Builders of small assembly and packaging machines need a compact AC servo motor, with incremental position feedback, for belt and pinion axes. It must replace any motor with the common 60 mm servo face and run from a 100 V class drive in a separate cabinet. Two short leads end in 4-way and 9-way plugs of 4.14 mm pitch. The feedback lead has only nine conductors, so for the first third of a second after power-up its three signal pairs report the rotor's pole position.

The maker is a small-motor factory. Its shaping tools open in a straight line without powered side cores, and only one bench can do fine setting.

| Need | Target or limit |
|---|---|
| Output | 200 W at 3000 rpm; 4500 rpm maximum |
| Torque | 0.637 N m continuous, 1.91 N m peak |
| Current | 2.7 A rated, 8.4 A peak |
| Feedback | 2048 lines and index, 5 V; error within a turn up to 0.1° |
| Cogging | up to 2% of rated torque |
| Mounting | 60 mm square; pilot 50 h7 x 3; four M5 on a 70 mm circle |
| Shaft | 14 h6, plain, 30 mm long |
| Run-out of pilot and face | up to 0.08 mm (IEC 60072) |
| Length behind the face | up to 110 mm |
| Lead outlets | up to 20 mm beyond one side |
| Mass | up to 1.3 kg |
| Shaft load | 245 N across, 5 mm from the tip, with 74 N along; 20,000 h at 3000 rpm |
| Surroundings | 0 to 40 °C, IP42 |
| Heat | winding within class B (130 °C) on a 250 x 250 x 6 mm aluminium plate |
| Insulation | 1500 V, winding to earth |
| Pull on leads | 100 N power, 60 N feedback |
| Volume and cost | 20,000 a year; factory cost about 60 euro |

The designer's answer:

## What the shaft load and the plate demand

Stations are distances behind the mounting face. The side load acts at station -25. With bearing centres at 7 and 61.5, the front bearing carries 245 x 86.5 / 54.5 = 389 N and the rear one 144 N.

The winding loses 3 x 2.7² x 1.03 ohm x 1.3 (hot) = 29 W. I allow 9 W for iron and bearings. At an assumed 1.1 K/W for the plate, 38 W puts the frame near 82 °C in 40 °C air. The stator therefore needs a close metal path to the flange.

## Choices that fix the layout

| Choice | Taken | Rejected, and why |
|---|---|---|
| Winding | twelve tooth coils, eight poles | Distributed coils: end turns of about 12 mm instead of 4.5 make the body about 111 mm long |
| Housing | extruded frame between cast brackets | One casting: 3° of core draft over 47 mm leaves 2.5 mm a side to bore away, which costs metal and time |
| Housing metal | aluminium | Zinc: frame and brackets of about 0.2 kg gain about 0.3 kg, and the motor reaches about 1.4 kg |
| Front bearing | 6202 | 6002: about 12,000 h at this load |
| Feedback | glass code disc, read by light | Magnetic chip on the shaft's end: errors near 0.5° are common |

The section is a cross with lobes 39.5 wide. Its R5 reliefs are concentric with the mounting holes and leave 0.75 round an M5 cap head. The frame's wall is 3 mm at the flats and reliefs. The lobes' corners hold four tie bolts and four cover screws.

## Torque from a 30 mm stack

Each phase has 4 x 45 = 180 turns. With a gap field of about 0.95 T, rated torque is 3 x 180 x 0.866 x 0.95 T x 13.3 mm x 30 mm x 3.82 A = 0.68 N m. The same flux gives about 97 V peak between lines at 4500 rpm, below the drive's 141 V.

The eight magnets are crowned at R7.5, so their gap to the stator widens from 0.55 mm at the middle to about 1.0 at the edges. This softens the pull of the slots. At 4500 rpm a 3.9 g magnet pulls outward with about 10 N. The 0.2 mm glass band carries that at some 2 MPa and leaves 0.35 mm of running clearance.

The stack is 0.08 mm larger than the frame's bore, and the frame is shrunk on at 180 °C. At the ends of the tolerances this grip can vanish when hot, so a nose on the sheets runs in a groove of the frame and takes the torque.

## Keeping 1500 V off the frame

In the slots a 0.25 mm film lies between copper and iron. Everywhere else, through air or along a surface, I hold at least 1.5 mm between copper and earthed metal. The first turns lie 1.5 behind the tooth shoes, the insulator's saddles are 1.7 thick, and the coils end 1.55 from the front bracket. The rear boss stands back 2.6 from the bare pins.

## A rotor that enters a closed housing

The rear bearing, a 6000 of 26 mm, passes the 27.1 bore. The finished rotor can therefore enter from the front, between centres, so that the magnets cannot snatch it sideways.

A plate holds the front bearing's outer ring, which is also bonded. The rear bearing slides under a 40 N wave washer, which removes play. An outward pull loads the plate with 114 N. An inward push leaves 34 N for the bond, with a shoulder 0.1 behind it.

With the outward pull the front bearing's equivalent load is about 440 N. Its 7.65 kN rating gives (7650 / 440)³ = 5260 million turns, or 29,000 h. Bending is highest where the shaft drops to 12.98 under the core: 5970 N mm / 215 mm³ = 28 MPa. Even tripled for the sharp corner, 84 MPa is low for C45, which bears 250 or more in rotating bending.

## Three settings for the encoder

All fine setting happens at the one equipped bench.

- **Centre:** 0.1° at the 14.5 mm track radius is 0.025 mm. The disc has 0.05 of radial play on its hub, so it is centred under a camera, as the slit mask is, and bonded.
- **Gap:** the hub slides on the shaft down to a gauge, which sets 0.2 mm above the slit mask. No length of the motor enters the gap.
- **Phase:** key, flats, groove and tongue should bring the pole tracks within about 3°. The base turns 4° either way to trim the rest. Left alone, 3° is 12° electrical and costs 2% of torque.

A dust ring encloses the disc and guides the emitter.

## Leads that may be pulled

A crimped hexagon 8.6 across flats lies under an 8.0 mm hole in the power outlet. The feedback lead has a 14 x 10 plate behind a notch in the cover that is at most 10 mm wide. Neither pull reaches a soldered joint. The notch is open at the cover's mouth, so the die needs no side core. The earth core has its own screw in the rear bracket. Stops limit the squeeze of both flat gaskets to 20%.

## Pieces at 20,000 a year

| Pieces | Material | Process and what it asks |
|---|---|---|
| Brackets, front plate, cover, encoder base | aluminium A380 | die-cast with draft; only seats, faces and holes are cut, except on the cover, which is cast to size |
| Frame | aluminium 6063-T6 | extruded with screw ways and groove, sawn, bored, milled |
| Sixty stator sheets | M400-50A, 0.5 mm | progressive die, baked into a stack |
| Shaft | steel C45 | turned, milled, ground |
| Rotor core | sintered steel | pressed along its axis, reamed, broached |
| Disc hub | aluminium 6061-T6 | turned in one chucking, then milled |
| Insulators, dust ring | PBT-GF30 V0 | moulded with straight pull |
| Outlet base; gland nut | zinc; PA6 | cast, thread turned; moulded, tapped |
| Gaskets, bush, gland seal | rubber NBR | die-cut, moulded, or cut from tube |
| Boards; label | FR4; PET | etched; die-cut |

Bearings, magnets, wire, slot film, wedges, code disc, optical parts, plugs, crimps and screws are bought.

## Assembly and service

1. Bake the stack, line and wind it, solder the ring board, varnish, and shrink on the frame.
2. Solder the phases, screw on the earth tag, and close both brackets with M3 x 55 tie bolts.
3. Insert the rotor and fit the front plate, then the power outlet.
4. Build and set the encoder; trim its phase.
5. Fit gasket, bush, cover and label.

Four screws free the cover. With its lead unplugged and three screws out, the encoder board then lifts off the detector board's pins, together with its emitter.

## Check against the brief

| Target | Verdict |
|---|---|
| 0.637 N m, 200 W | To be tested; about 0.65 after friction, only 2% over on an assumed field. Magnets lose about 0.1% of flux per K: work out the hot field before release, and lengthen the stack if it falls short |
| 1.91 N m peak | To be tested; about 2.1 before saturation, so little margin; work out saturation along with the hot field |
| 4500 rpm; currents | To be tested; voltage allows the speed |
| Feedback | 2048 lines and index met on the disc; 0.1° and the pole signals at power-up to be tested. The encoder board's circuit, which must drive and switch the three pairs, isn't in the model yet and has to be designed first |
| Cogging | To be tested; estimate near 1% |
| Mounting, plugs | Met: 60 square, pilot 50 h7 x 3, four 5.5 holes on 70; 4 and 9 ways at 4.14 pitch |
| Shaft | Open: plain and 30 mm long, but 14 h6 for only 27, then 15 within the pilot; ask the buyer whether 27 serves, or move the step back to the face, with the circlip and front bearing about 1 mm further back so that the circlip keeps its shoulder |
| Run-out | To be tested; tolerances summed as squares give 0.05 at the pilot, 0.06 at the face |
| Length | Met, 96.5 mm of 110 |
| Outlets | Met, 17.3 mm as drawn, at most about 18.3 of 20 with the seal seated |
| Mass | Met, 1.1 kg of 1.3 |
| Shaft load, bearing life | 29,000 h by load rating; grease life to be tested |
| Winding temperature | To be tested; estimate under 115 °C |
| IP42; 0 to 40 °C | To be tested |
| 1500 V; lead pulls | To be tested |
| Cost | Not costed, to be priced against the 60 euro before release; served by near-net castings, the extruded frame and pressed core |

Two trade-offs remain. The shaft leaves through an unsealed gap of 0.45 mm, so the motor does not suit an oil-filled gearbox. The gland's ring has more rubber than its drawn room holds, so the nut stops up to 1 mm higher.

design.py (build123d, millimetres) builds the pieces and their assembly, and ends with product, the parts list, where each made piece names the folder of its shop programs. Its other words: bodies: what moves as one, the first standing still; joins: how the copies of a body hold; joints: a tree, each at 0 in the pose drawn; cables: drawn only; order: each copy with the way it comes from, and how far; show: about six seconds of the product at work; stands: false if it is held, hung or bolted down; mounted: what a wall, door or bench holds; part_of: the larger machine; in_place: wound, tied or threaded where it sits; yearly: how many are made in a year; spec: the ratings, loads, sizes and flows of such a product; drives: what moves each axis; tools: tool points with their payload; tolerances: datums, sizes and fits that matter, by piece. Part 1 of 2:

FILE: design.py
"""AC servo motor, 200 W, 3000 rpm, 100 V winding, 60 mm flange, with a 2048-line optical encoder and two flying leads."""

import math

from build123d import *


# Round pieces are drawn about z, which points to the rear; seen from the rear, x is to the right and y up.
# A station (..._AT) is a distance behind the mounting face.

# ---- Mounting face: the usual 60 mm servo flange, pilot 50 h7, four M5 on a 70 circle, shaft 14 h6 x 30
SIZE = 60
FLANGE_T = 6
FLANGE_R = 5.25
MOUNT_PCD = 70
MOUNT_HOLE = 5.5
PILOT_D, PILOT_BORE, PILOT_H = 50, 48, 3
OUTPUT_D, OUTPUT_L = 14, 30

# ---- Body: four lobes, with reliefs for the mounting screws between them
LOBE_W = 39.5
LOBE_R = 2
RELIEF_R = 5
FRAME_AT = 12
BRACKET_AT = 59
GASKET_AT = 62.5
BODY_L = 96.5
FRAME_L = BRACKET_AT - FRAME_AT
BRACKET_T = GASKET_AT - BRACKET_AT
BOLT_X, BOLT_Y = 25.5, 15.25  # one corner of each lobe holds a tie bolt, the other a cover screw
BOLT_HOLE = 3.4
DRAFT, CORE_DRAFT = 1.5, 3  # outer walls and cored pockets of the castings
LEAD_IN = 0.3
SPIGOT_L, SPIGOT_PLAY = 2, 0.01  # spigots are drawn in the middle of h6
DOWEL_D, DOWEL_L, DOWEL_PROUD = 2, 5, 1.5  # ISO 2338 m6, pressed into reamed holes
PITCH = {2: 0.4, 2.5: 0.45, 3: 0.5}  # metric coarse threads

# ---- Front bracket and plate
PLATE_T = 1.5
PLATE_D = 47.8
PLATE_PCD, PLATE_SCREWS_FROM = 42, 90
PLATE_BORE = 15.9
CROWN_D, CROWN_TOP_D, CROWN_H = 37, 35.4, 2.2
CROWN_STEP_D, CROWN_STEP_H = 31, 0.4
CROWN_ROOM_D, CROWN_ROOM_H = 29, 1  # hollow for the circlip
M2_HOLE = 2.4
FRONT_BEARING = (15, 35, 11)  # 6202: bore, outside, width
FRONT_RINGS = (21.4, 21.8)  # the diameters between which the gap of its two rings lies
FRONT_SEAT_D = FRONT_BEARING[1] + 0.02  # room for the retaining compound
SEAT_SPARE = 0.1  # so that the plate seats on the bracket
FRONT_SHOULDER_D = 30
POCKET_IN, POCKET_OUT, POCKET_DEEP = 20, 24.3, 10.5  # radii and depth of the cored pockets
RIB_W, SCREW_RIB_W = 2.5, 4.6
LOBE_POCKET_D, LOBE_POCKET_DEEP = 4.8, 8.5
TIE_THREAD, PLATE_THREAD = 6, 4.8  # depths

# ---- Frame
FRAME_BORE, FRAME_FRONT_BORE = 54, 52
FRAME_VOID = 3.6  # extruded ways for the screws
TONGUE_ROOT, TONGUE_TIP, TONGUE_L = 11, 7.5, 2.3
TONGUE_T, TONGUE_PLAY = 1.3, 0.15  # its notch stops halfway through the wall
LEAD_SLOT_W, LEAD_SLOT_L, LEAD_SLOT_R = 9, 6, 2
GROOVE_ANGLE, GROOVE_W, GROOVE_TO = 285, 2.2, 28.5  # extruded along the bore, it clocks the stator and the front bracket

# ---- Stator: twelve tooth coils in star
STACK_AT = 20
SHEETS, SHEET_T = 60, 0.5
STACK_L = SHEETS * SHEET_T  # held within 0.3 by the count of sheets
STATOR_D, STATOR_BORE = FRAME_BORE + 0.08, 27.1  # the frame is shrunk on at 180 C, where it has 0.08 of play or more
NOSE_W, NOSE_TO = GROOVE_W - 0.2, GROOVE_TO - 0.3  # on the rim of each sheet, for the frame's groove
TEETH, FIRST_TOOTH = 12, 15
TOOTH_W = 4
SLOT_FROM, SLOT_TO = 14.4, 24  # along a tooth, from its shoe to the yoke
SLOT_MOUTH, SLOT_R = 1.8, 0.5
CREEPAGE = 1.5  # the least way from the winding to earthed metal, for a flash test of 1500 V
LINER_T, LINER_LIP, LINER_PROUD = 0.25, 0.9, 1.3  # film in each slot, standing proud of both ends of the stack
COIL_FROM, WEDGE_T = SLOT_FROM + CREEPAGE, 1  # a wedge fills the slot between the liner's lips and the first turns
CAP_T, CAP_R = 1.7, 0.4  # the insulator's saddle over each tooth
CHEEK_FROM, CHEEK_H, TERMINAL_CHEEK_W = 13.7, 3.4, 5.2
INSULATOR_D, INSULATOR_H, GATE_FLAT = 51.4, 4.7, 0.5  # the flat keeps the gate's stub off the frame
# 45 turns of 0.56 wire, in layers of 12, 12, 10, 7 and 4, as (place along the tooth, build); they leave a lane of 1.4 for the winder's needle
COIL_BUILD = [(COIL_FROM, 1.25), (21.4, 2.75), (SLOT_TO - LINER_T, 2.75)]
WIRE_D = 0.6  # over the enamel
TERMINAL_X, TERMINAL_Y = (CHEEK_FROM + COIL_FROM) / 2, 1.3  # a pin for each end of a coil
TERMINAL_D, TERMINAL_L, TERMINAL_GRIP, TERMINAL_HOLE = 0.8, 4.2, 1.7, 1.1
PEG_ANGLES, PEG_W, PEG_T, PEG_H, PEG_PLAY = (165, 315), 2, 1.4, 1.6, 0.1  # taller than the pins, they guide the board on, one way only
RING_BOARD_D, RING_BOARD_BORE, RING_BOARD_T = 51, 27, 0.8
RING_BOARD_AT = STACK_AT + STACK_L + INSULATOR_H
POST_PCD, POST_ANGLES, POST_HOLE = 42, (60, 90, 120), 1.3  # solder posts U, V, W
POST_D, POST_H = 1.2, 3

# ---- Rotor: eight poles
POLES = 8
CORE_D, CORE_BORE, CORE_PLAY = 21, 13, 0.02  # room for the retaining compound
KEY_W, KEY_L, KEY_SEAT, KEY_WAY, KEY_AT = 3, 10, 1.8, 1.4, 44.5  # DIN 6885 A 3 x 3, toward +y, under a north pole
CORE_RIB_W, CORE_RIB_H = 1.5, 0.8
MAGNET_D, MAGNET_PLAY, BAND_T = 26, 0.1, 0.2
MAGNET_CROWN_R = 7.5  # the gap widens toward a magnet's edges, which keeps cogging near 1% of the rated torque
JOURNAL_FIT = 0.005  # k5 under both bearings
CLIP_GROOVE_D, CLIP_GROOVE_W = 14.3, 1.1  # DIN 471 15 x 1
COLLAR_D, COLLAR_L, NECK_D, REAR_NECK_D = 19, 2.5, 16, 12.5
COLLAR_AT = PLATE_T + FRONT_BEARING[2]
STUB_D, STUB_AT, SHAFT_END_AT = 7.99, 68.5, 80
STUB_FLAT, STUB_FLAT_L = 3.5, 6.5  # in line with the key, for the disc hub's set screw
CENTRE_D = 4  # centre holes of 60 degrees

# ---- Rear bracket
REAR_BEARING = (10, 26, 8)  # 6000
REAR_RINGS = (15.1, 15.5)
BALL_R, RACE_DEEP = 2.4, 0.9
REAR_BEARING_AT = 57.5
WAVE_D, WAVE_BORE, WAVE_T, WAVE_H = 25.6, 21.4, 0.3, 1.4  # 3.2 high when free, 40 N as fitted
REAR_SEAT_FLOOR = REAR_BEARING_AT + REAR_BEARING[2] + WAVE_H - BRACKET_AT
DRUM_D, DRUM_BORE, DRUM_H, WEB_T = 53, 49, 7, 2
HUB_BOSS_D, SEAT_PILOT_D, SEAT_PILOT_H = 31, 30, 2.5
LIVE_RELIEF = 1  # boss and spigot stand back from the bare pins and vias of the connection board
BOSS_MOUTH = REAR_BEARING_AT + LIVE_RELIEF - BRACKET_AT
GREASE_GAP_D = 10.8
SPIGOT_GAP = 19  # the spigot is left out at the power cores and at the tongue
EAR_D = 6
BOSS_FROM = 2.8  # where the three ribs that take screws begin, behind the seat
EARTH_R, EARTH_ANGLE, EARTH_RIB_W, EARTH_TAG_TURN = 20, 195, 6.5, -105
TAG_RING, TAG_T, TAG_W, TAG_L = 5.5, 0.3, 3, 10.5
TAG_AT = BRACKET_AT + BOSS_FROM - TAG_T
LOCK_WASHER = (3.6, 6.2, 0.8)  # DIN 127 B, M3, a section of 1.3 x 0.8: bore, outside, thickness

# ---- Encoder
BASE_AT = BRACKET_AT + DRUM_H
BASE_D, BASE_T, BASE_FLAT = 51, 4, 23.5
ENCODER_PCD = 45  # all screws of the encoder stand on this circle
CLAMP_ANGLES, CLAMP_SLOT_W, CLAMP_SWING, CLAMP_RIB_W = (44, 224), 2.9, 4, 5.5
PILLAR_ANGLES, PILLAR_D, PILLAR_H, PILLAR_THREAD = (66, 180, 294), 4.4, 12, 4.6
CORE_WINDOW_W, CORE_WINDOW_FROM = 9, 21.5  # room for the lead's cores to turn
RING_EAR_ANGLES = (135, 315)
RING_PEG_PCD, RING_PEG_ANGLES, RING_PEG_D, RING_PEG_H = 43, (155, 265), 1.9, 1.5
DETECTOR_SCREW_ANGLES = (-24.5, 24.5)
BOARD_T, BOARD_HOLE = 1.6, 2.2
DETECTOR_AT = BASE_AT + BASE_T
DETECTOR_CORNERS = ((10.5, 8.5), (19.5, 12))
DETECTOR_DOWELS, DETECTOR_DOWEL_HOLE = [(15.5, -8.2), (15.5, 8.2)], 2.05
TRACK_R = 14.5  # middle of the disc's six tracks
CHIP_W, CHIP_T, MASK_T, OPTICAL_GAP = 4, 1, 0.7, 0.2
DISC_AT = DETECTOR_AT + BOARD_T + CHIP_T + MASK_T + OPTICAL_GAP
HUB_D, HUB_FLANGE_T, HUB_L, HUB_NECK_D, HUB_BORE = 19, 3, 9.5, 16, 8
HUB_AT = DISC_AT - HUB_FLANGE_T  # the hub slides 2 either way on the stub, to set the optical gap
HUB_SCREW_L, HUB_SCREW_Z = 4, 6.7
HUB_FLAT = STUB_FLAT + HUB_SCREW_L
DISC_D, DISC_T, DISC_PLAY = 35, 1, 0.05  # room to centre it on the hub's neck, whose flat clocks its pole tracks
LINK_X, LINK_PINS, LINK_PITCH, LINK_PIN, LINK_HOLE, LINK_W = 22.2, 10, 1.27, 0.4, 0.65, 2.1
LINK_BAR_H, LINK_SOCKET_H, LINK_SLOT, LINK_ENTERS, TAIL_L = 2, 4.3, 0.8, 3.2, 2.3  # TAIL_L: a lead's length in and beyond its board
LINK_WINDOW_W, LINK_WINDOW_FROM = 14, 20.5
DUST_RING_BORE, DUST_RING_WALL, DUST_RING_H = 37, 1.2, 11.7
HOLDER_D, HOLDER_H, HOLDER_PLAY = 7.6, 4.5, 0.15
EMITTER_D, EMITTER_L, EMITTER_RIM_D, EMITTER_RIM_T, EMITTER_PITCH, EMITTER_HOLE = 4.7, 6, 5.4, 0.5, 2.54, 0.7
MAIN_BOARD_AT = DETECTOR_AT + PILLAR_H
MAIN_BOARD_D, MAIN_BOARD_BORE, MAIN_BOARD_FLAT, DRIVER_NOTCH_D = 50.5, 8, 23.3, 5.6
SOCKET_X, SOCKET_Y, SOCKET_PITCH = -2, 14, 1.25  # JST GH, nine ways, side entry
SOCKET_SIZE, INNER_PLUG_SIZE, INNER_PLUG_NOSE = (14.5, 4.1, 4.25), (12.5, 5, 3), 3.2

# ---- Cover
GASKET_T, GASKET_GAP = 1, 0.8  # free, and squeezed when the cover's columns land on the ears
COVER_AT = GASKET_AT + GASKET_GAP
COVER_L = BODY_L - COVER_AT
COVER_WALL, COVER_END, COVER_DRAFT, COVER_CORE_DRAFT = 1.3, 2, 0.9, 1.7
COVER_NOTCH_R, COVER_NOTCH_DEEP = 3.2, 5
COLUMN_R, COLUMN_FROM, COLUMN_TO, PIN_DRAFT = 2.9, BASE_AT - COVER_AT, COVER_L - COVER_NOTCH_DEEP, 1.5  # round each cover screw

# ---- Lead outlets
POWER_D, POWER_AT = 7, 56.3
OUTLET_W, OUTLET_L, OUTLET_H, OUTLET_R = 21.2, 12.4, 4.4, 1
OUTLET_SCREW_X, OUTLET_SINK_D, OUTLET_SINK = 7.7, 4.1, 2.3
OUTLET_ROOM = (9.1, 10.3, 3.2)
FERRULE_AF, FERRULE_L, CRIMP = 8.6, 2.5, 0.3  # a crimp bites so deep into a jacket
GROMMET_T, GROMMET_L = 0.8, 3.8  # the gasket's collar in the frame's slot
OUTLET_GASKET_T, FOOT_H, FOOT_D = 1.5, 1.2, 4.2  # a foot round each screw stops the gasket's squeeze
GLAND_THREAD, GLAND_PITCH, GLAND_NECK_H, GLAND_BORE = 11, 1, 7.5, 7.4
NUT_AF, NUT_HEX_H, NUT_H, NUT_GAP, NUT_CAP = 14, 4.7, 10, 1.7, 1.2
NUT_THREAD = 7
SEAL_D, SEAL_H, SEAL_SQUEEZE = GLAND_THREAD - GLAND_PITCH, NUT_GAP + NUT_H - NUT_CAP - GLAND_NECK_H, 0.6
SEAL_BORE = POWER_D - 0.4
SKIRT_H, SKIRT_FLARE, SKIRT_LIP = 2.8, 4, 0.7
SIGNAL_D, SIGNAL_AT = 6, 68.5
BUSH_NOTCH_W = 9
BUSH_W, BUSH_L, BUSH_T, BUSH_NECK_D, BUSH_H = 12.5, 11, 3, 8.4, 7
BUSH_RIBS, BUSH_RIB_W, BUSH_RIB_H = (4.7, 6.3), 1, 0.4
BUSH_WAIST, BUSH_LIP_W, BUSH_LIP_T = COVER_WALL + 0.2, 13.4, 1  # in the cover's notch, and behind it
BUSH_BORE, BUSH_TIGHT = 5.4, 0.25  # its waist is squeezed by a fifth between the anchor's barrel and the notch
ANCHOR_W, ANCHOR_L, ANCHOR_T, ANCHOR_D, ANCHOR_H = 14, 10, 0.6, 6.8, 5  # plate and barrel
ANCHOR_Z = -BUSH_WAIST - BUSH_LIP_T - ANCHOR_T
LABEL_W, LABEL_L, LABEL_T, LABEL_R, LABEL_AT = 34, 24, 0.1, 1.5, 32

# ---- Leads, in the product's frame; both plugs are Mini Universal MATE-N-LOK, 4.14 pitch
PLUG_PITCH, PLUG_BODY_L, PLUG_L, PLUG_WALL = 4.14, 11.5, 23.7, 3.2
PLUG_CAVITY, SILO_D = 2.8, 3.9
SLEEVE_GRIP, SLEEVE_L, SLEEVE_T = 7, 14, 0.45
POWER_WAY = [(0.5, 56.3, 88), (1.5, 55, 101), (3.5, 50.5, 114), (6.5, 40, 122.5), (8, 26, 126.5), (6.5, 12, 126.5), (4.5, -2, 121), (2, -12.5, 112.5),
             (-2, -21, 103.5), (-7, -26.5, 92.5), (-13.5, -29.5, 81.5), (-21.5, -30, 68.5), (-28.5, -28.5, 56), (-33.5, -26, 44), (-38, -20, 32), (-40.5, -12, 23.5)]
POWER_SLEEVE = Plane((-41.5, -6, 19.5), z_dir=(-0.18, 0.85, -0.5))
POWER_PLUG = Plane((-46, 44, 5.6), x_dir=(0, 0, 1), z_dir=(0, 1, 0))
SIGNAL_WAY = [(-2.4, 70, 79), (-10, 73.5, 89), (-18, 71.5, 98.5), (-24.5, 63.5, 105), (-31.5, 49, 108), (-38, 32, 102.5), (-45, 19.5, 93), (-53.5, 11.5, 78),
              (-61.5, 10.5, 62), (-67.5, 13.5, 48), (-69, 21, 36.5), (-66, 35.5, 30), (-56, 55.5, 34), (-41, 66.5, 49), (-31.5, 68, 61)]
SIGNAL_SLEEVE = Plane((-23.5, 67, 70.5), z_dir=(0.69, -0.05, 0.72))
SIGNAL_PLUG = Plane((-9.8, 51.7, 85.7), z_dir=(-0.09, -1, 0.05), x_dir=(0.52, -0.09, -0.85))

UP = (Align.CENTER, Align.CENTER, Align.MIN)
DOWN = (Align.CENTER, Align.CENTER, Align.MAX)


def polar(radius, angle):
    return radius * math.cos(math.radians(angle)), radius * math.sin(math.radians(angle))


def turned(x, y, angle):
    return polar(math.hypot(x, y), math.degrees(math.atan2(y, x)) + angle)


def lean(height, angle):
    return height * math.tan(math.radians(angle))


TIE_BOLTS = [turned(BOLT_X, BOLT_Y, 90 * k) for k in range(4)]
COVER_SCREWS = [turned(BOLT_X, -BOLT_Y, 90 * k) for k in range(4)]
MOUNT_HOLES = [polar(MOUNT_PCD / 2, 45 + 90 * k) for k in range(4)]
PLATE_SCREWS = [polar(PLATE_PCD / 2, PLATE_SCREWS_FROM + 120 * k) for k in range(3)]
TOOTH_ANGLES = [FIRST_TOOTH + 360 / TEETH * k for k in range(TEETH)]
COIL_ENDS = [[turned(TERMINAL_X, side * TERMINAL_Y, angle) for side in (-1, 1)] for angle in TOOTH_ANGLES]
TERMINALS = [end for ends in COIL_ENDS for end in ends]
TERMINAL_FEET = [(*turned(x, y, -FIRST_TOOTH), CHEEK_H - TERMINAL_GRIP) for x, y in TERMINALS]  # in the insulator's own frame
POSTS = [polar(POST_PCD / 2, angle) for angle in POST_ANGLES]
FRONT_DOWEL = polar(GROOVE_TO - 0.2 - DOWEL_D / 2, GROOVE_ANGLE)
RING_PEGS = [polar(RING_PEG_PCD / 2, angle) for angle in RING_PEG_ANGLES]
EARTH_SCREW = polar(EARTH_R, EARTH_ANGLE)
OUTLET_SCREWS = [(-OUTLET_SCREW_X, 0), (OUTLET_SCREW_X, 0)]
CLAMP_SCREWS, PILLARS, RING_SCREWS, DETECTOR_SCREWS = (
    [polar(ENCODER_PCD / 2, angle) for angle in angles] for angles in (CLAMP_ANGLES, PILLAR_ANGLES, RING_EAR_ANGLES, DETECTOR_SCREW_ANGLES))
LINK_HOLES = [(LINK_X, (k - (LINK_PINS - 1) / 2) * LINK_PITCH) for k in range(LINK_PINS)]
EMITTER_HOLES = [(TRACK_R, side * EMITTER_PITCH / 2) for side in (-1, 1)]


def outline(*corners, plane=Plane.XZ):
    """A closed sketch through corners (u, v) or (u, v, fillet radius); on XZ it is the half section of a round piece."""
    with BuildSketch(plane) as sketch:
        Polygon(*[corner[:2] for corner in corners], align=None)
        for u, v, radius in (corner for corner in corners if len(corner) == 3):
            fillet(sketch.vertices().sort_by_distance((u, v, 0))[0], radius)
    return sketch.sketch


def body_corners(inset=0, edge=None):
    """The twelve corners of the four-lobed section, each with its radius."""
    far, side, edge = SIZE / 2 - inset, LOBE_W / 2 - inset, edge or LOBE_R - inset
    return [(*turned(x, y, 90 * k), radius) for k in range(4) for x, y, radius in ((far, -side, edge), (far, side, edge), (side, side, RELIEF_R + inset))]


def body_section(z=0, inset=0, edge=None):
    return outline(*body_corners(inset, edge), plane=Plane.XY.offset(z))


def drafted(sketch, height, angle):
    """The level sketch extruded along z; its walls lean in by the angle of draft."""
    pull, solids = Vector(0, 0, height).normalized(), []
    for face in sketch.faces():
        prism = Solid.extrude(face, (0, 0, height))
        walls = [wall for wall in prism.faces() if abs(wall.normal_at().Z) < 0.5]
        solids.append(prism.draft(walls, Plane(face.center(), z_dir=pull), angle))
    return solids


def tap_hole(d, depth):
    """A blind thread below z = 0, with its core hole three pitches deeper."""
    core, drilled = d - PITCH[d], depth + 3 * PITCH[d]
    with BuildPart() as hole:
        revolve(outline((0, 0), (d / 2, 0), (d / 2, -depth), (core / 2, -depth), (core / 2, -drilled), (0, -drilled - lean(core / 2, 20))), Axis.Z)
    return hole.part


def ring(bore, outside, height):
    with BuildPart() as part:
        Cylinder(outside / 2, height, align=UP)
        Hole(bore / 2)
    return part.part


def flatted(d, flat, z=0):
    """A circle with a flat toward +y."""
    with BuildSketch(Plane.XY.offset(z)) as shape:
        Circle(d / 2)
        with Locations((0, flat + d / 2)):
            Rectangle(d, d, mode=Mode.SUBTRACT)
    return shape.sketch


def nose(width, reach):
    """The frame's groove, or what runs in it."""
    with BuildSketch() as shape:
        with PolarLocations(reach - 1.75, 1, GROOVE_ANGLE):
            RectangleRounded(3.5, width, 0.4)
    return shape.sketch


def make_dowel():
    with BuildPart() as dowel:
        Cylinder(DOWEL_D / 2, DOWEL_L, align=UP)
        chamfer(dowel.edges().filter_by(GeomType.CIRCLE), 0.2)
    return dowel.part


# ---------------------------------------------------------------- housing


def make_front_bracket():
    """Die casting with the mounting face at z = 0; it holds the fixed bearing."""
    seat, back, c = FRONT_SEAT_D / 2, FRAME_AT + SPIGOT_L, LEAD_IN
    spigot, floor = (FRAME_FRONT_BORE - SPIGOT_PLAY) / 2, COLLAR_AT + SEAT_SPARE
    with BuildPart() as bracket:
        with BuildSketch(Plane.XY.offset(FLANGE_T), mode=Mode.PRIVATE) as plan:
            RectangleRounded(SIZE, SIZE, FLANGE_R)
        add(drafted(plan.sketch, -FLANGE_T, DRAFT))
        add(drafted(body_section(FLANGE_T), FRAME_AT - FLANGE_T, DRAFT))
        # pilot in front, spigot for the frame behind
        revolve(outline((0, -PILOT_H), (PILOT_D / 2 - c, -PILOT_H), (PILOT_D / 2, c - PILOT_H), (PILOT_D / 2, 0), (0, 0)), Axis.Z)
        revolve(outline((0, FRAME_AT), (spigot, FRAME_AT), (spigot, back - c), (spigot - c, back), (0, back)), Axis.Z)
        # recess for the plate, bearing seat and its shoulder
        revolve(outline((0, -PILOT_H), (PILOT_BORE / 2 + c, -PILOT_H), (PILOT_BORE / 2, c - PILOT_H), (PILOT_BORE / 2, PLATE_T), (seat + c, PLATE_T), (seat, PLATE_T + c),
                        (seat, floor), (FRONT_SHOULDER_D / 2, floor), (FRONT_SHOULDER_D / 2, back), (0, back)), Axis.Z, mode=Mode.SUBTRACT)
        # pockets between six ribs; the wide ribs take the plate's screws
        with BuildSketch(Plane.XY.offset(back), mode=Mode.PRIVATE) as pockets:
            Circle(POCKET_OUT)
            Circle(POCKET_IN, mode=Mode.SUBTRACT)
            for width, start in ((SCREW_RIB_W, PLATE_SCREWS_FROM), (RIB_W, PLATE_SCREWS_FROM + 60)):
                with PolarLocations(PLATE_PCD / 2, 3, start):
                    Rectangle(10, width, mode=Mode.SUBTRACT)
            fillet(pockets.vertices(), 1.6)
        add(drafted(pockets.sketch, -POCKET_DEEP, CORE_DRAFT), mode=Mode.SUBTRACT)
        with BuildSketch(Plane.XY.offset(FRAME_AT), mode=Mode.PRIVATE) as plan:
            with Locations(*COVER_SCREWS):
                Circle(LOBE_POCKET_D / 2)
        add(drafted(plan.sketch, -LOBE_POCKET_DEEP, CORE_DRAFT), mode=Mode.SUBTRACT)
        fillet([edge for z in (back - POCKET_DEEP, FRAME_AT - LOBE_POCKET_DEEP) for edge in bracket.edges().filter_by_position(Axis.Z, z - 0.01, z + 0.01).filter_by(Plane.XY)], 0.8)
        with Locations(*MOUNT_HOLES):
            Hole(MOUNT_HOLE / 2)
        with Locations(*[(x, y, FRAME_AT) for x, y in TIE_BOLTS]):
            add(tap_hole(3, TIE_THREAD), mode=Mode.SUBTRACT)
        with Locations(*[Location((x, y, PLATE_T), (180, 0, 0)) for x, y in PLATE_SCREWS]):
            add(tap_hole(2, PLATE_THREAD), mode=Mode.SUBTRACT)
        with Locations((*FRONT_DOWEL, FRAME_AT)):
            Cylinder(DOWEL_D / 2, DOWEL_L, align=DOWN, mode=Mode.SUBTRACT)
    return bracket.part


def make_front_plate():
    """Its flat back, at z = PLATE_T, stops the outer ring of the front bearing."""
    top, bore, room = -CROWN_H - CROWN_STEP_H, PLATE_BORE / 2, CROWN_ROOM_D / 2
    with BuildPart() as plate:
        revolve(outline((bore + lean(-top - CROWN_ROOM_H, CORE_DRAFT), top), (CROWN_STEP_D / 2 - 0.15, top), (CROWN_STEP_D / 2, -CROWN_H), (CROWN_TOP_D / 2, -CROWN_H, 1.2),
                        (CROWN_D / 2, 0, 0.4), (PLATE_D / 2 - lean(PLATE_T, CORE_DRAFT), 0), (PLATE_D / 2, PLATE_T), (room + 0.5, PLATE_T), (room, -CROWN_ROOM_H, 0.8),
                        (bore, -CROWN_ROOM_H)), Axis.Z)
        with Locations(*PLATE_SCREWS):
            Hole(M2_HOLE / 2)
    return plate.part


def tongue_corners(play=0):
    """The clocking tongue seen from the side, (y, z), with its root on z = 0."""
    root, tip, deep = TONGUE_ROOT / 2 + play, TONGUE_TIP / 2 + play, TONGUE_L + play
    return [(-root, 0), (-root, -0.5), (-tip, -deep, 1.6), (tip, -deep, 1.6), (root, -0.5), (root, 0)]


def make_frame():
    """A length of extrusion from z = 0, bored for the stator."""
    front, main, shoulder, c = FRAME_FRONT_BORE / 2, FRAME_BORE / 2, STACK_AT - FRAME_AT, LEAD_IN
    with BuildPart() as frame:
        extrude(body_section(), FRAME_L)
        with Locations(*TIE_BOLTS, *COVER_SCREWS):
            Hole(FRAME_VOID / 2)
        revolve(outline((0, 0), (front + c, 0), (front, c), (front, shoulder), (main, shoulder), (main, FRAME_L - c), (main + c, FRAME_L), (0, FRAME_L)), Axis.Z, mode=Mode.SUBTRACT)
        extrude(nose(GROOVE_W, GROOVE_TO), FRAME_L, mode=Mode.SUBTRACT)
        # notch for the rear bracket's tongue
        extrude(outline(*tongue_corners(TONGUE_PLAY), plane=Plane((-SIZE / 2, 0, FRAME_L), x_dir=(0, 1, 0), z_dir=(1, 0, 0))), TONGUE_T + 2 * TONGUE_PLAY, dir=(1, 0, 0), mode=Mode.SUBTRACT)
        # slot for the power cores, and the outlet's two threads
        with BuildSketch(Plane.XZ.offset(-SIZE / 2)):
            with Locations((0, FRAME_L)):
                RectangleRounded(LEAD_SLOT_W, 2 * LEAD_SLOT_L, LEAD_SLOT_R)
            with Locations(*[(x, POWER_AT - FRAME_AT) for x, _ in OUTLET_SCREWS]):
                Circle(1)
        extrude(amount=6, mode=Mode.SUBTRACT)
    return frame.part


def make_rear_bracket():
    """Die casting that seats on the frame at z = 0; it holds the floating bearing and carries the encoder."""
    spigot, seat, c = (FRAME_BORE - SPIGOT_PLAY) / 2, REAR_BEARING[1] / 2, LEAD_IN
    web, end, pilot = DRUM_H - WEB_T, DRUM_H + SEAT_PILOT_H, (SEAT_PILOT_D - SPIGOT_PLAY) / 2
    floor, slope = REAR_SEAT_FLOOR, lean(BOSS_FROM + SPIGOT_L, CORE_DRAFT)
    with BuildPart() as bracket:
        revolve(outline((0, -SPIGOT_L), (spigot - c, -SPIGOT_L), (spigot, c - SPIGOT_L), (spigot, 0), (0, 0)), Axis.Z)
        with BuildSketch(mode=Mode.PRIVATE) as plan:
            with PolarLocations(spigot, 2, 90, 180):
                Rectangle(12, SPIGOT_GAP)
        add(drafted(plan.sketch, -SPIGOT_L, -CORE_DRAFT), mode=Mode.SUBTRACT)
        add(drafted(body_section(), BRACKET_T, DRAFT))
        # drum, with four ears that centre the cover and take its screws
        with BuildSketch(Plane.XY.offset(BRACKET_T), mode=Mode.PRIVATE) as drum:
            Circle(DRUM_D / 2)
            for x, y in COVER_SCREWS:
                SlotCenterPoint((0.9 * x, 0.9 * y), (x, y), EAR_D)
            fillet([v for v in drum.vertices() if abs(math.hypot(v.X, v.Y) - DRUM_D / 2) < 0.01 and abs(v.Y) > 1], 1)
        add(drafted(drum.sketch, DRUM_H - BRACKET_T, DRAFT))
        revolve(outline((0, DRUM_H), (pilot, DRUM_H), (pilot, end - c), (pilot - c, end), (0, end)), Axis.Z)
        # room for the wires round the bearing boss, which goes on as pockets between three ribs
        boss, wall = HUB_BOSS_D / 2 + slope, DRUM_BORE / 2 - slope
        revolve(outline((HUB_BOSS_D / 2, -SPIGOT_L), (DRUM_BORE / 2 + LIVE_RELIEF, -SPIGOT_L), (DRUM_BORE / 2, LIVE_RELIEF - SPIGOT_L), (wall, BOSS_FROM, 0.5),
                        (boss, BOSS_FROM, 0.5)), Axis.Z, mode=Mode.SUBTRACT)
        with BuildSketch(Plane.XY.offset(BOSS_FROM - 0.5), mode=Mode.PRIVATE) as pockets:
            Circle(wall - 0.05)
            Circle(boss + 0.05, mode=Mode.SUBTRACT)
            for angle, width in ((EARTH_ANGLE, EARTH_RIB_W), *[(angle, CLAMP_RIB_W) for angle in CLAMP_ANGLES]):
                with PolarLocations((boss + wall) / 2, 1, angle):
                    Rectangle(wall - boss + 2, width, mode=Mode.SUBTRACT)
            fillet(pockets.vertices(), 1.1)
        add(drafted(pockets.sketch, web - BOSS_FROM + 0.5, CORE_DRAFT), mode=Mode.SUBTRACT)
        fillet(bracket.edges().filter_by_position(Axis.Z, web - 0.01, web + 0.01).filter_by(Plane.XY), 0.7)
        extrude(outline(*tongue_corners(), plane=Plane((lean(TONGUE_L, DRAFT) - SIZE / 2, 0, 0), x_dir=(0, 1, 0), z_dir=(1, 0, 0))), TONGUE_T, dir=(1, 0, 0))
        # bearing seat, with the wave washer on its floor
        revolve(outline((0, -SPIGOT_L), (boss, -SPIGOT_L), (boss, BOSS_MOUTH), (seat + c, BOSS_MOUTH), (seat, BOSS_MOUTH + c), (seat, floor), (GREASE_GAP_D / 2, floor),
                        (GREASE_GAP_D / 2, end), (0, end)), Axis.Z, mode=Mode.SUBTRACT)
        with Locations(*TIE_BOLTS):
            Hole(BOLT_HOLE / 2)
        with Locations(*COVER_SCREWS, EARTH_SCREW):
            Hole(3 / 2)
        with Locations(*CLAMP_SCREWS):
            Hole(2.5 / 2)
    return bracket.part


def corner_blocks(radius, z, draft):
    """Four blocks, each rounded about a cover screw and filling its corner, from z to beyond the cover's end."""
    reach, high = 12, COVER_L + 2 - z
    top = radius + lean(high, draft)
    with BuildPart() as blocks:
        with BuildSketch(Plane.XY.offset(z + high), mode=Mode.PRIVATE) as plan:
            with PolarLocations(0, 4):
                with Locations((BOLT_X + reach / 2, -BOLT_Y - reach / 2)):
                    RectangleRounded(reach + 2 * top, reach + 2 * top, top)
        add(drafted(plan.sketch, -high, draft))
    return blocks.part


def cover_room():
    with BuildPart() as room:
        add(drafted(body_section(0, COVER_WALL, LOBE_R + 0.2), COVER_L - COVER_END, COVER_CORE_DRAFT))
        add(corner_blocks(COVER_NOTCH_R + COVER_END, COLUMN_TO - COVER_END, CORE_DRAFT), mode=Mode.SUBTRACT)
        fillet(room.edges().group_by(Axis.Z)[-1], 0.8)
        add(corner_blocks(COLUMN_R, COLUMN_FROM, COVER_CORE_DRAFT), mode=Mode.SUBTRACT)
        upright = [edge for edge in room.edges(Select.NEW) if edge.length > COVER_L / 2]
        fillet(upright, 0.8)
    return room.part


def bush_notch(grow=0):
    """The U that the lead bush slides into, (x, z), open at the cover's mouth."""
    half = BUSH_NOTCH_W / 2 + grow
    deep = SIGNAL_AT - COVER_AT + half
    return [(-half - lean(deep, CORE_DRAFT), 0), (half + lean(deep, CORE_DRAFT), 0), (half, deep, half - 0.1), (-half, deep, half - 0.1)]


def cover_skin():
    with BuildPart() as skin:
        add(drafted(body_section(), COVER_L, COVER_DRAFT))
        fillet(skin.edges().group_by(Axis.Z)[-1], 0.6)
        add(corner_blocks(COVER_NOTCH_R, COLUMN_TO, CORE_DRAFT), mode=Mode.SUBTRACT)
    return skin.part


def column_holes(end):
    """The screw holes from the middle of the columns to one end; they are cored from both."""
    middle = (COLUMN_FROM + COLUMN_TO) / 2
    with BuildSketch(Plane.XY.offset(middle)) as plan:
        with Locations(*COVER_SCREWS):
            Circle(BOLT_HOLE / 2)
    return drafted(plan.sketch, end - middle, -PIN_DRAFT)


def make_encoder_cover():
    """Thin die-cast cup with its mouth at z = 0."""
    with BuildPart() as cover:
        add(cover_skin())
        add(cover_room(), mode=Mode.SUBTRACT)
        add(column_holes(COLUMN_FROM) + column_holes(COLUMN_TO), mode=Mode.SUBTRACT)
        extrude(outline(*bush_notch(), plane=Plane.XZ.offset(-SIZE / 2)), 3, dir=(0, -1, 0), mode=Mode.SUBTRACT)
    return cover.part


def make_cover_gasket():
    with BuildPart() as gasket:
        with BuildSketch() as shape:
            add(body_section(0, 0.1))
            Circle(DRUM_D / 2 + 0.3, mode=Mode.SUBTRACT)
            for x, y in TIE_BOLTS + COVER_SCREWS:
                SlotCenterPoint((0.9 * x, 0.9 * y), (x, y), EAR_D + 0.1, mode=Mode.SUBTRACT)
            fillet([v for v in shape.vertices() if abs(math.hypot(v.X, v.Y) - DRUM_D / 2 - 0.3) < 0.01 and abs(v.Y) > 1], 0.8)
        extrude(amount=GASKET_T)
    return gasket.part


def make_label():
    """The rating label, left blank."""
    with BuildPart() as label:
        with BuildSketch():
            RectangleRounded(LABEL_W, LABEL_L, LABEL_R)
        extrude(amount=LABEL_T)
    return label.part


# ---------------------------------------------------------------- stator


def slot_corners(inset, radius):
    """One slot about +x, from the shoe of one tooth round to the shoe of the next: each flank lies parallel to its own tooth, and each half of the floor square to it."""
    half = 180 / TEETH
    shoe, root = (SLOT_FROM + inset, TOOTH_W / 2 + inset), (SLOT_TO - inset, TOOTH_W / 2 + inset)
    lower = [(*turned(*shoe, -half), radius), (*turned(*root, -half), radius)]
    return lower + [((SLOT_TO - inset) / math.cos(math.radians(half)), 0, radius)] + [(x, -y, r) for x, y, r in lower[::-1]]


def slot_outline():
    """The slot with its mouth, which runs out into the bore."""
    half = math.radians(180 / TEETH)
    lip = (SLOT_FROM - SLOT_MOUTH / 2 * math.sin(half)) / math.cos(half)
    return [(STATOR_BORE / 2 - 1, -SLOT_MOUTH / 2), (lip, -SLOT_MOUTH / 2), *slot_corners(0, SLOT_R), (lip, SLOT_MOUTH / 2), (STATOR_BORE / 2 - 1, SLOT_MOUTH / 2)]


def make_stator_lamination():
    with BuildPart() as sheet:
        with BuildSketch():
            Circle(STATOR_D / 2)
            add(nose(NOSE_W, NOSE_TO))
            Circle(STATOR_BORE / 2, mode=Mode.SUBTRACT)
            with PolarLocations(0, TEETH):
                add(outline(*slot_outline(), plane=Plane.XY), mode=Mode.SUBTRACT)
        extrude(amount=SHEET_T)
    return sheet.part


def liner_corners(inset):
    """One face of the slot liner, from the lip under one shoe round to the other."""
    x, y = turned(SLOT_FROM + inset, TOOTH_W / 2 + LINER_LIP, -180 / TEETH)
    return [(x, y), *slot_corners(inset, SLOT_R - inset), (x, -y)]


def make_slot_liner():
    """Folded film for the slot about +x, drawn about the middle of the stack."""
    with BuildPart() as liner:
        extrude(outline(*liner_corners(0), *liner_corners(LINER_T)[::-1], plane=Plane.XY), STACK_L / 2 + LINER_PROUD, both=True)
    return liner.part


def make_slot_wedge():
    """Pushed in from the front after winding: it shuts the slot's mouth, and overlaps the liner on both flanks."""
    flank = [turned(x, TOOTH_W / 2 + LINER_T, -180 / TEETH) for x in (COIL_FROM - WEDGE_T / math.cos(math.pi / TEETH), COIL_FROM)]
    with BuildPart() as wedge:
        extrude(outline(*flank, *[(x, -y) for x, y in flank[::-1]], plane=Plane.XY), STACK_L / 2 + LINER_PROUD, both=True)
    return wedge.part


def insulator(cheek_w):
    """Lies on the stack at z = 0 with the first tooth along +x, located by the ends of the liners: a ring with a saddle and a cheek for each coil."""
    with BuildPart() as tooth:
        with BuildSketch(Plane.YZ.offset(CHEEK_FROM)) as saddle:
            Rectangle(TOOTH_W, CAP_T, align=(Align.CENTER, Align.MIN))
            fillet(saddle.vertices().group_by(Axis.Y)[-1], CAP_R)
        extrude(amount=SLOT_TO - CHEEK_FROM + 0.5)
        with BuildSketch(Plane.XY.offset(LINER_PROUD), mode=Mode.PRIVATE) as plan:
            with Locations((TERMINAL_X, 0)):
                Rectangle(COIL_FROM - CHEEK_FROM, cheek_w)
        add(drafted(plan.sketch, CHEEK_H - LINER_PROUD, 1))
    with BuildPart() as part:
        add(drafted(flatted(INSULATOR_D, INSULATOR_D / 2 - GATE_FLAT).rotate(Axis.Z, -90), INSULATOR_H, 1))
        with BuildSketch(mode=Mode.PRIVATE) as plan:
            RegularPolygon(SLOT_TO, TEETH, major_radius=False, rotation=180 / TEETH)
        add(drafted(plan.sketch, INSULATOR_H, -1), mode=Mode.SUBTRACT)
        with PolarLocations(0, TEETH):
            add(tooth.part)
    return part.part


def make_end_insulator():
    """For the front; its cheeks are no wider than the teeth, so that the wedges pass."""
    return insulator(TOOTH_W)


def make_terminal_insulator():
    """For the rear; its cheeks stop the wedges and are moulded round the coils' pins, and its nose lies on that of the stack."""
    with BuildPart() as part:
        add(insulator(TERMINAL_CHEEK_W))
        add(drafted(nose(NOSE_W, NOSE_TO).rotate(Axis.Z, -FIRST_TOOTH), CAP_T, 1))
        with BuildSketch(Plane.XY.offset(INSULATOR_H), mode=Mode.PRIVATE) as pegs:
            for angle in PEG_ANGLES:
                with PolarLocations(SLOT_TO + PEG_PLAY + PEG_T / 2, 1, angle - FIRST_TOOTH):
                    RectangleRounded(PEG_T, PEG_W, 0.5)
        add(drafted(pegs.sketch, PEG_H, 3))
        chamfer(part.edges().group_by(Axis.Z)[-1], LEAD_IN)
        with Locations(*TERMINAL_FEET):
            add(make_terminal_pin(), mode=Mode.SUBTRACT)
    return part.part


def make_terminal_pin():
    with BuildPart() as pin:
        Cylinder(TERMINAL_D / 2, TERMINAL_L, align=UP)
        chamfer(pin.edges().filter_by(GeomType.CIRCLE), 0.2)
    return pin.part


def make_coil():
    """The winding of the tooth along +x, about the middle of the stack; the winder wraps each end twice round its pin."""
    window = (TOOTH_W + 2 * LINER_T, STACK_L + 2 * CAP_T)
    wraps = [(TERMINAL_X, side * TERMINAL_Y, STACK_L / 2 + CHEEK_H) for side in (-1, 1)]
    with BuildPart() as coil:
        for x, build in COIL_BUILD:
            with BuildSketch(Plane.YZ.offset(x)):
                RectangleRounded(window[0] + 2 * build, window[1] + 2 * build, CAP_R + build)
        loft(ruled=True)
        with BuildSketch(Plane.YZ):
            RectangleRounded(*window, CAP_R)
        extrude(amount=SLOT_TO, mode=Mode.SUBTRACT)
        with BuildSketch(Plane.YZ.offset(TERMINAL_X)):
            with Locations(*[(y, z + 0.6 * WIRE_D) for _, y, z in wraps]):
                Circle(WIRE_D / 2)
        extrude(amount=COIL_BUILD[1][0] - TERMINAL_X)
        with Locations(*wraps):
            Cylinder(TERMINAL_D / 2 + WIRE_D, 2 * WIRE_D, align=UP)
            Cylinder(TERMINAL_D / 2, 2 * WIRE_D, align=UP, mode=Mode.SUBTRACT)
    return coil.part


def ring_board_shape():
    with BuildSketch() as shape:
        Circle(RING_BOARD_D / 2)
        Circle(RING_BOARD_BORE / 2, mode=Mode.SUBTRACT)
        for angle in PEG_ANGLES:
            with PolarLocations(SLOT_TO + PEG_T, 1, angle):
                RectangleRounded(2 * PEG_T, PEG_W + PEG_PLAY, 0.55, mode=Mode.SUBTRACT)
    return shape.sketch


def make_connection_board():
    with BuildPart() as board:
        extrude(ring_board_shape(), RING_BOARD_T)
        with Locations(*TERMINALS):
            Hole(TERMINAL_HOLE / 2)
        with Locations(*POSTS):
            Hole(POST_HOLE / 2)
    return board.part


def make_solder_post():
    r = POST_D / 2
    with BuildPart() as post:
        revolve(outline((0, -RING_BOARD_T - 0.4), (r, -RING_BOARD_T - 0.4), (r, 0), (1.1, 0), (1.1, 0.5), (r, 0.5), (r, POST_H - 0.4), (1, POST_H - 0.4), (1, POST_H), (0, POST_H)), Axis.Z)
    return post.part


def make_earth_tag():
    with BuildPart() as tag:
        with BuildSketch():
            Circle(TAG_RING / 2)
            SlotCenterPoint((TAG_L / 2, 0), (TAG_L, 0), TAG_W)
            Circle(1.6, mode=Mode.SUBTRACT)
            with Locations((TAG_L, 0)):
                Circle(0.7, mode=Mode.SUBTRACT)
        extrude(amount=TAG_T)
    return tag.part


def make_lock_washer():
    """Drawn pressed flat, with its slanting split."""
    _, outside, thick = LOCK_WASHER
    with BuildPart() as washer:
        add(ring(*LOCK_WASHER))
        with Locations(Location((outside / 2, 0, thick / 2), (30, 0, 0))):
            Box(outside / 2, 0.25, 4 * thick, mode=Mode.SUBTRACT)
    return washer.part


# ---------------------------------------------------------------- rotor

# The shaft from its tip to its rear end: the diameter of each step, and the station at which it ends.
SHAFT_STEPS = [(OUTPUT_D, -PILOT_H), (FRONT_BEARING[0] + JOURNAL_FIT, COLLAR_AT), (COLLAR_D, COLLAR_AT + COLLAR_L), (NECK_D, STACK_AT), (CORE_BORE - CORE_PLAY, STACK_AT + STACK_L),
               (REAR_NECK_D, REAR_BEARING_AT), (REAR_BEARING[0] + JOURNAL_FIT, STUB_AT), (STUB_D, SHAFT_END_AT)]
KEY_PLANE = Plane((0, CORE_BORE / 2 - KEY_SEAT, KEY_AT), x_dir=(0, 0, 1), z_dir=(0, 1, 0))  # the floor of the key's seat


def shaft_corners():
    """The shaft's half outline; each step has a lead-in at the end from which its part is pushed on, and a low step is all lead-in."""
    corners = [(OUTPUT_D / 2 - 0.5, -OUTPUT_L), (OUTPUT_D / 2, 0.5 - OUTPUT_L)]
    for (d, station), (next_d, _) in zip(SHAFT_STEPS, SHAFT_STEPS[1:]):
        low, high, rises = min(d, next_d) / 2, max(d, next_d) / 2, 1 if next_d > d else -1
        step = [(low, station), (high, station + rises * LEAD_IN * 2)] if high - low < 2 * LEAD_IN else [(low, station), (high - LEAD_IN, station), (high, station + rises * LEAD_IN)]
        corners += step[::rises]
    return corners + [(STUB_D / 2, SHAFT_END_AT - LEAD_IN), (STUB_D / 2 - LEAD_IN, SHAFT_END_AT)]


def make_shaft():
    """Drawn at its stations."""
    with BuildPart() as shaft:
        revolve(outline((0, CENTRE_D / 2 / lean(1, 30) - OUTPUT_L), (CENTRE_D / 2, -OUTPUT_L), *shaft_corners(),
                        (CENTRE_D / 2, SHAFT_END_AT), (0, SHAFT_END_AT - CENTRE_D / 2 / lean(1, 30))), Axis.Z)
        with Locations((0, 0, PLATE_T - CLIP_GROOVE_W)):
            add(ring(CLIP_GROOVE_D, COLLAR_D, CLIP_GROOVE_W), mode=Mode.SUBTRACT)
        with BuildSketch(KEY_PLANE):
            SlotOverall(KEY_L, KEY_W)
        extrude(amount=KEY_W, mode=Mode.SUBTRACT)
        with Locations((0, STUB_FLAT, SHAFT_END_AT)):
            Box(STUB_D, STUB_D, STUB_FLAT_L, align=(Align.CENTER, Align.MIN, Align.MAX), mode=Mode.SUBTRACT)
    return shaft.part


def make_core_key():
    with BuildPart() as key:
        with BuildSketch():
            SlotOverall(KEY_L, KEY_W)
        extrude(amount=KEY_W)
        chamfer(key.edges().filter_by(Plane.XY), 0.2)
    return key.part


def core_section():
    with BuildSketch() as section:
        Circle(CORE_D / 2)
        with PolarLocations(CORE_D / 2, POLES, 180 / POLES):
            RectangleRounded(2 * CORE_RIB_H, CORE_RIB_W, 0.3)
    return section.sketch


def core_sleeve():
    r, c = CORE_BORE / 2, 0.4
    with BuildPart() as blank:
        extrude(core_section(), STACK_L)
        revolve(outline((0, 0), (r + c, 0), (r, c), (r, STACK_L - c), (r + c, STACK_L), (0, STACK_L)), Axis.Z, mode=Mode.SUBTRACT)
    return blank.part


def make_rotor_core():
    """Sintered sleeve with its keyway toward +x; its ribs space the magnets and take their torque."""
    with BuildPart() as core:
        add(core_sleeve())
        Box(CORE_BORE / 2 + KEY_WAY, KEY_W, STACK_L, align=(Align.MIN, Align.CENTER, Align.MIN), mode=Mode.SUBTRACT)
    return core.part


def make_magnet():
    with BuildPart() as magnet:
        with BuildSketch() as arc:
            with Locations((MAGNET_D / 2 - MAGNET_CROWN_R, 0)):
                Circle(MAGNET_CROWN_R)
            Circle(CORE_D / 2 + 0.02, mode=Mode.SUBTRACT)
            with PolarLocations(MAGNET_D / 2, POLES, 180 / POLES):
                Rectangle(MAGNET_D / 2, CORE_RIB_W + 2 * MAGNET_PLAY, mode=Mode.SUBTRACT)
        extrude(arc.faces().sort_by(Axis.X)[-1], STACK_L)
    return magnet.part


def make_magnet_band():
    """Wound taut, it lies on the crowns and spans the gaps between them."""
    with BuildPart() as band:
        with BuildSketch():
            for radius, mode in ((MAGNET_CROWN_R + BAND_T, Mode.ADD), (MAGNET_CROWN_R, Mode.SUBTRACT)):
                corner = MAGNET_D / 2 - MAGNET_CROWN_R + radius / math.cos(math.pi / POLES)
                add(outline(*[(*polar(corner, 360 / POLES * k), radius) for k in range(POLES)], plane=Plane.XY), mode=mode)
        extrude(amount=STACK_L)
    return band.part


def inner_ring(bearing, rings):
    with BuildPart() as part:
        add(ring(bearing[0], rings[0], bearing[2]))
        chamfer(part.edges().filter_by(GeomType.CIRCLE).group_by(SortBy.RADIUS)[0], 0.3)
        with Locations((0, 0, bearing[2] / 2)):  # raceway
            Torus(rings[0] / 2 + BALL_R - RACE_DEEP, BALL_R + 0.02, mode=Mode.SUBTRACT)
    return part.part


def outer_ring(bearing, rings):
    r, width, shield, c = bearing[1] / 2, bearing[2], bearing[1] / 2 - 2.6, 0.3
    with BuildPart() as part:
        revolve(outline((rings[1] / 2, c), (shield, c), (shield, 0), (r - c, 0), (r, c), (r, width - c), (r - c, width), (shield, width), (shield, width - c), (rings[1] / 2, width - c)), Axis.Z)
        with Locations((0, 0, width / 2)):
            Torus(rings[0] / 2 + BALL_R - RACE_DEEP, BALL_R)
    return part.part


def make_front_bearing_inner_ring():
    return inner_ring(FRONT_BEARING, FRONT_RINGS)


def make_front_bearing_outer_ring():
    return outer_ring(FRONT_BEARING, FRONT_RINGS)


def make_rear_bearing_inner_ring():
    return inner_ring(REAR_BEARING, REAR_RINGS)


def make_rear_bearing_outer_ring():
    return outer_ring(REAR_BEARING, REAR_RINGS)


def make_circlip():
    inner, lug, wide, gap, back, eye = CLIP_GROOVE_D / 2, 3.6, 3.4, 3.3, 2.2, 1.7
    across = (gap + wide) / 2
    with BuildPart() as clip:
        with BuildSketch() as flat:
            with Locations((0, 0.2 * back)):
                Circle(inner + 0.8 * back)
            with Locations((-across, -0.6 * inner), (across, -0.6 * inner)):
                Rectangle(wide, inner + lug, align=(Align.CENTER, Align.MAX))
            Circle(inner + lug, mode=Mode.INTERSECT)
            Circle(inner, mode=Mode.SUBTRACT)
            Rectangle(gap, inner + 2 * lug, align=(Align.CENTER, Align.MAX), mode=Mode.SUBTRACT)
            fillet(flat.vertices(), 0.15 * back)
            down = math.sqrt((inner + lug - eye) ** 2 - across**2)
            with Locations((-across, -down), (across, -down)):
                Circle(eye / 2, mode=Mode.SUBTRACT)
        extrude(amount=1)
    return clip.part


def make_wave_washer():
    wave = (WAVE_H - WAVE_T) / 2
    rims = [Edge.make_spline([(*polar(d / 2, a), wave + wave * math.cos(math.radians(3 * a))) for a in range(0, 360, 10)], periodic=True) for d in (WAVE_BORE, WAVE_D)]
    with BuildPart() as washer:
        extrude(Face.make_surface_from_curves(*rims), amount=WAVE_T, dir=(0, 0, 1))
    return washer.part

# ---------------------------------------------------------------- encoder


def clamp_slots(width, z):
    with BuildSketch(Plane.XY.offset(z)) as slots:
        for angle in CLAMP_ANGLES:
            with PolarLocations(ENCODER_PCD / 2, 1, angle):
                SlotCenterToCenter(2 * lean(ENCODER_PCD / 2, CLAMP_SWING), width, rotation=90)
    return slots.sketch


def make_encoder_base():
    """Turns on the rear bracket's pilot, within its two slots, to trim the phase that key, flats, groove and tongue have set to 3 degrees."""
    r, c = SEAT_PILOT_D / 2, LEAD_IN
    with BuildPart() as base:
        with BuildSketch(mode=Mode.PRIVATE) as plate:
            add(flatted(BASE_D, BASE_FLAT))
            with Locations((0, CORE_WINDOW_FROM + 5)):
                RectangleRounded(CORE_WINDOW_W, 10, 1.5, mode=Mode.SUBTRACT)
            with Locations((LINK_WINDOW_FROM + 5, 0)):
                RectangleRounded(10, LINK_WINDOW_W, 1.5, mode=Mode.SUBTRACT)
        add(drafted(plate.sketch, BASE_T, DRAFT))
        add(drafted(clamp_slots(CLAMP_SLOT_W, BASE_T), -BASE_T, -CORE_DRAFT), mode=Mode.SUBTRACT)
        with Locations(*[(x, y, BASE_T) for x, y in PILLARS]):
            Cone(PILLAR_D / 2 + lean(PILLAR_H, DRAFT), PILLAR_D / 2, PILLAR_H, align=UP)
        revolve(outline((0, 0), (r + c, 0), (r, c), (r, BASE_T), (0, BASE_T)), Axis.Z, mode=Mode.SUBTRACT)
        with Locations(*RING_SCREWS, *DETECTOR_SCREWS):
            Hole(2 / 2)
        with Locations(*DETECTOR_DOWELS, *RING_PEGS):
            Hole(DOWEL_D / 2)
        with Locations(*[(x, y, BASE_T + PILLAR_H) for x, y in PILLARS]):
            add(tap_hole(2, PILLAR_THREAD), mode=Mode.SUBTRACT)
    return base.part


def detector_shape():
    (x0, y0), (x1, y1) = DETECTOR_CORNERS
    with BuildSketch() as shape:
        Polygon((x0, -y0), (x1, -y1), (BASE_D, -y1), (BASE_D, y1), (x1, y1), (x0, y0), align=None)
        Circle(BASE_D / 2, mode=Mode.INTERSECT)
    return shape.sketch


def make_detector_board():
    with BuildPart() as board:
        extrude(detector_shape(), BOARD_T, dir=(0, 0, 1))
        with Locations(*DETECTOR_SCREWS):
            Hole(BOARD_HOLE / 2)
        with Locations(*DETECTOR_DOWELS):
            Hole(DETECTOR_DOWEL_HOLE / 2)
        with Locations(*LINK_HOLES):
            Hole(LINK_HOLE / 2)
    return board.part


def make_photodiode_array():
    with BuildPart() as chip:
        Box(CHIP_W, CHIP_W, CHIP_T, align=UP)
    return chip.part


def make_slit_mask():
    with BuildPart() as mask:
        Box(CHIP_W, CHIP_W, MASK_T, align=UP)
    return mask.part


def link_strip(height, hole):
    with BuildPart() as strip:
        Box(LINK_W, LINK_PINS * LINK_PITCH, height, align=UP)
        with Locations(*[(0, y) for _, y in LINK_HOLES]):
            Box(hole, hole, height, align=UP, mode=Mode.SUBTRACT)
    return strip.part


def make_board_link():
    """The bar of a long-pin header; it stands on the detector board."""
    return link_strip(LINK_BAR_H, LINK_PIN)


def make_link_pin():
    """From its tail, at z = 0, through the detector board into the socket."""
    with BuildPart() as pin:
        Box(LINK_PIN, LINK_PIN, TAIL_L + PILLAR_H - BOARD_T - LINK_SOCKET_H + LINK_ENTERS, align=UP)
    return pin.part


def make_link_socket():
    """Hangs under the encoder board, which can so be lifted off."""
    return link_strip(LINK_SOCKET_H, LINK_SLOT)


def make_link_contact():
    """A fork, drawn as the pin spreads it, with its solder tail below z = 0."""
    with BuildPart() as fork:
        Box(LINK_SLOT, LINK_PIN, LINK_SOCKET_H - 0.4, align=UP)
        Box(0.25, LINK_PIN, TAIL_L, align=DOWN)
        with Locations((0, 0, 0.5)):
            Box(LINK_PIN, LINK_PIN, LINK_SOCKET_H, align=UP, mode=Mode.SUBTRACT)
    return fork.part


def hub_corners():
    """Outside and bore of the disc hub, from the underside of its flange at z = 0."""
    c = LEAD_IN
    return ([(HUB_D / 2 - c, 0), (HUB_D / 2, c), (HUB_D / 2, HUB_FLANGE_T), (HUB_NECK_D / 2, HUB_FLANGE_T), (HUB_NECK_D / 2, HUB_L - c), (HUB_NECK_D / 2 - c, HUB_L)],
            [(HUB_BORE / 2 + c, 0), (HUB_BORE / 2, c), (HUB_BORE / 2, HUB_L)])


def make_disc_hub():
    """Its set screw bears on the stub's flat, and its own flat clocks the disc."""
    outside, bore = hub_corners()
    with BuildPart() as hub:
        revolve(outline(*outside, *bore[::-1]), Axis.Z)
        with Locations((0, HUB_FLAT, HUB_FLANGE_T)):
            Box(HUB_D, HUB_D, HUB_L, align=(Align.CENTER, Align.MIN, Align.MIN), mode=Mode.SUBTRACT)
        with Locations(Location((0, 0, HUB_SCREW_Z), (-90, 0, 0))):
            Cylinder(3 / 2, HUB_D, align=UP, mode=Mode.SUBTRACT)
    return hub.part


def make_code_disc():
    with BuildPart() as disc:
        Cylinder(DISC_D / 2, DISC_T, align=UP)
        extrude(flatted(HUB_NECK_D + 2 * DISC_PLAY, HUB_FLAT + DISC_PLAY), DISC_T, mode=Mode.SUBTRACT)
    return disc.part


def detector_gate(reach):
    """The way for the detector board under the dust ring's wall."""
    half, high = DETECTOR_CORNERS[1][1] - 0.8, BOARD_T + 0.35
    with BuildPart() as gate:
        extrude(outline((-half - 0.2, 0), (half + 0.2, 0), (half, high), (-half, high), plane=Plane.YZ), reach, dir=(1, 0, 0))
    return gate.part


def make_dust_ring():
    """Shuts the disc in between base and main board, and guides the emitter over the tracks; two pegs locate it on the base, one way only."""
    r, slope = DUST_RING_BORE / 2, lean(DUST_RING_H, 1)
    with BuildPart() as dust:
        with BuildSketch():
            for x, y in RING_SCREWS:
                SlotCenterPoint((0.9 * x, 0.9 * y), (x, y), 5.2)
            for x, y in RING_PEGS:
                SlotCenterPoint((0.9 * x, 0.9 * y), (x, y), 3.2)
            Circle(r + 0.5, mode=Mode.SUBTRACT)
            with Locations(*RING_SCREWS):
                Circle(M2_HOLE / 2, mode=Mode.SUBTRACT)
        extrude(amount=BOARD_T)
        with Locations(*RING_PEGS):
            Cylinder(RING_PEG_D / 2, RING_PEG_H, align=DOWN)
        chamfer(dust.edges().group_by(Axis.Z)[0], LEAD_IN)
        revolve(outline((r, 0), (r + DUST_RING_WALL, 0), (r + DUST_RING_WALL - slope, DUST_RING_H), (r - slope, DUST_RING_H)), Axis.Z)
        with BuildSketch(Plane.XY.offset(DUST_RING_H), mode=Mode.PRIVATE) as plan:
            SlotCenterPoint((r, 0), (TRACK_R, 0), HOLDER_D)
            Circle(r + 0.5, mode=Mode.INTERSECT)
        add(drafted(plan.sketch, -HOLDER_H, 1))
        with Locations((TRACK_R, 0, DUST_RING_H)):
            CounterBoreHole(EMITTER_D / 2 + HOLDER_PLAY, EMITTER_RIM_D / 2 + HOLDER_PLAY + 0.05, EMITTER_RIM_T + 0.3, HOLDER_H)
        add(detector_gate(BASE_D / 2), mode=Mode.SUBTRACT)
    return dust.part


def make_emitter():
    """TO-46 can with its lens toward -z; z = 0 is the back of its rim."""
    r = EMITTER_D / 2
    with BuildPart() as emitter:
        revolve(outline((0, 0), (EMITTER_RIM_D / 2, 0), (EMITTER_RIM_D / 2, -EMITTER_RIM_T), (r, -EMITTER_RIM_T), (r, 1.3 - EMITTER_L), (r - 0.4, 1.3 - EMITTER_L),
                        (r - 0.9, -EMITTER_L, 1.3), (0, -EMITTER_L)), Axis.Z)
        with Locations(*[(0, y) for _, y in EMITTER_HOLES]):
            Cylinder(0.22, PILLAR_H - DUST_RING_H + TAIL_L, align=UP)
    return emitter.part


def main_board_shape():
    with BuildSketch() as shape:
        add(flatted(MAIN_BOARD_D, MAIN_BOARD_FLAT))
        for x, y in CLAMP_SCREWS:  # the key reaches the base's screws through these
            SlotCenterPoint((1.2 * x, 1.2 * y), (x, y), DRIVER_NOTCH_D, mode=Mode.SUBTRACT)
        Circle(MAIN_BOARD_BORE / 2, mode=Mode.SUBTRACT)
    return shape.sketch


def make_main_board():
    with BuildPart() as board:
        extrude(main_board_shape(), BOARD_T)
        for holes, d in ((PILLARS, BOARD_HOLE), (LINK_HOLES, LINK_HOLE), (EMITTER_HOLES, EMITTER_HOLE)):
            with Locations(*holes):
                Hole(d / 2)
    return board.part
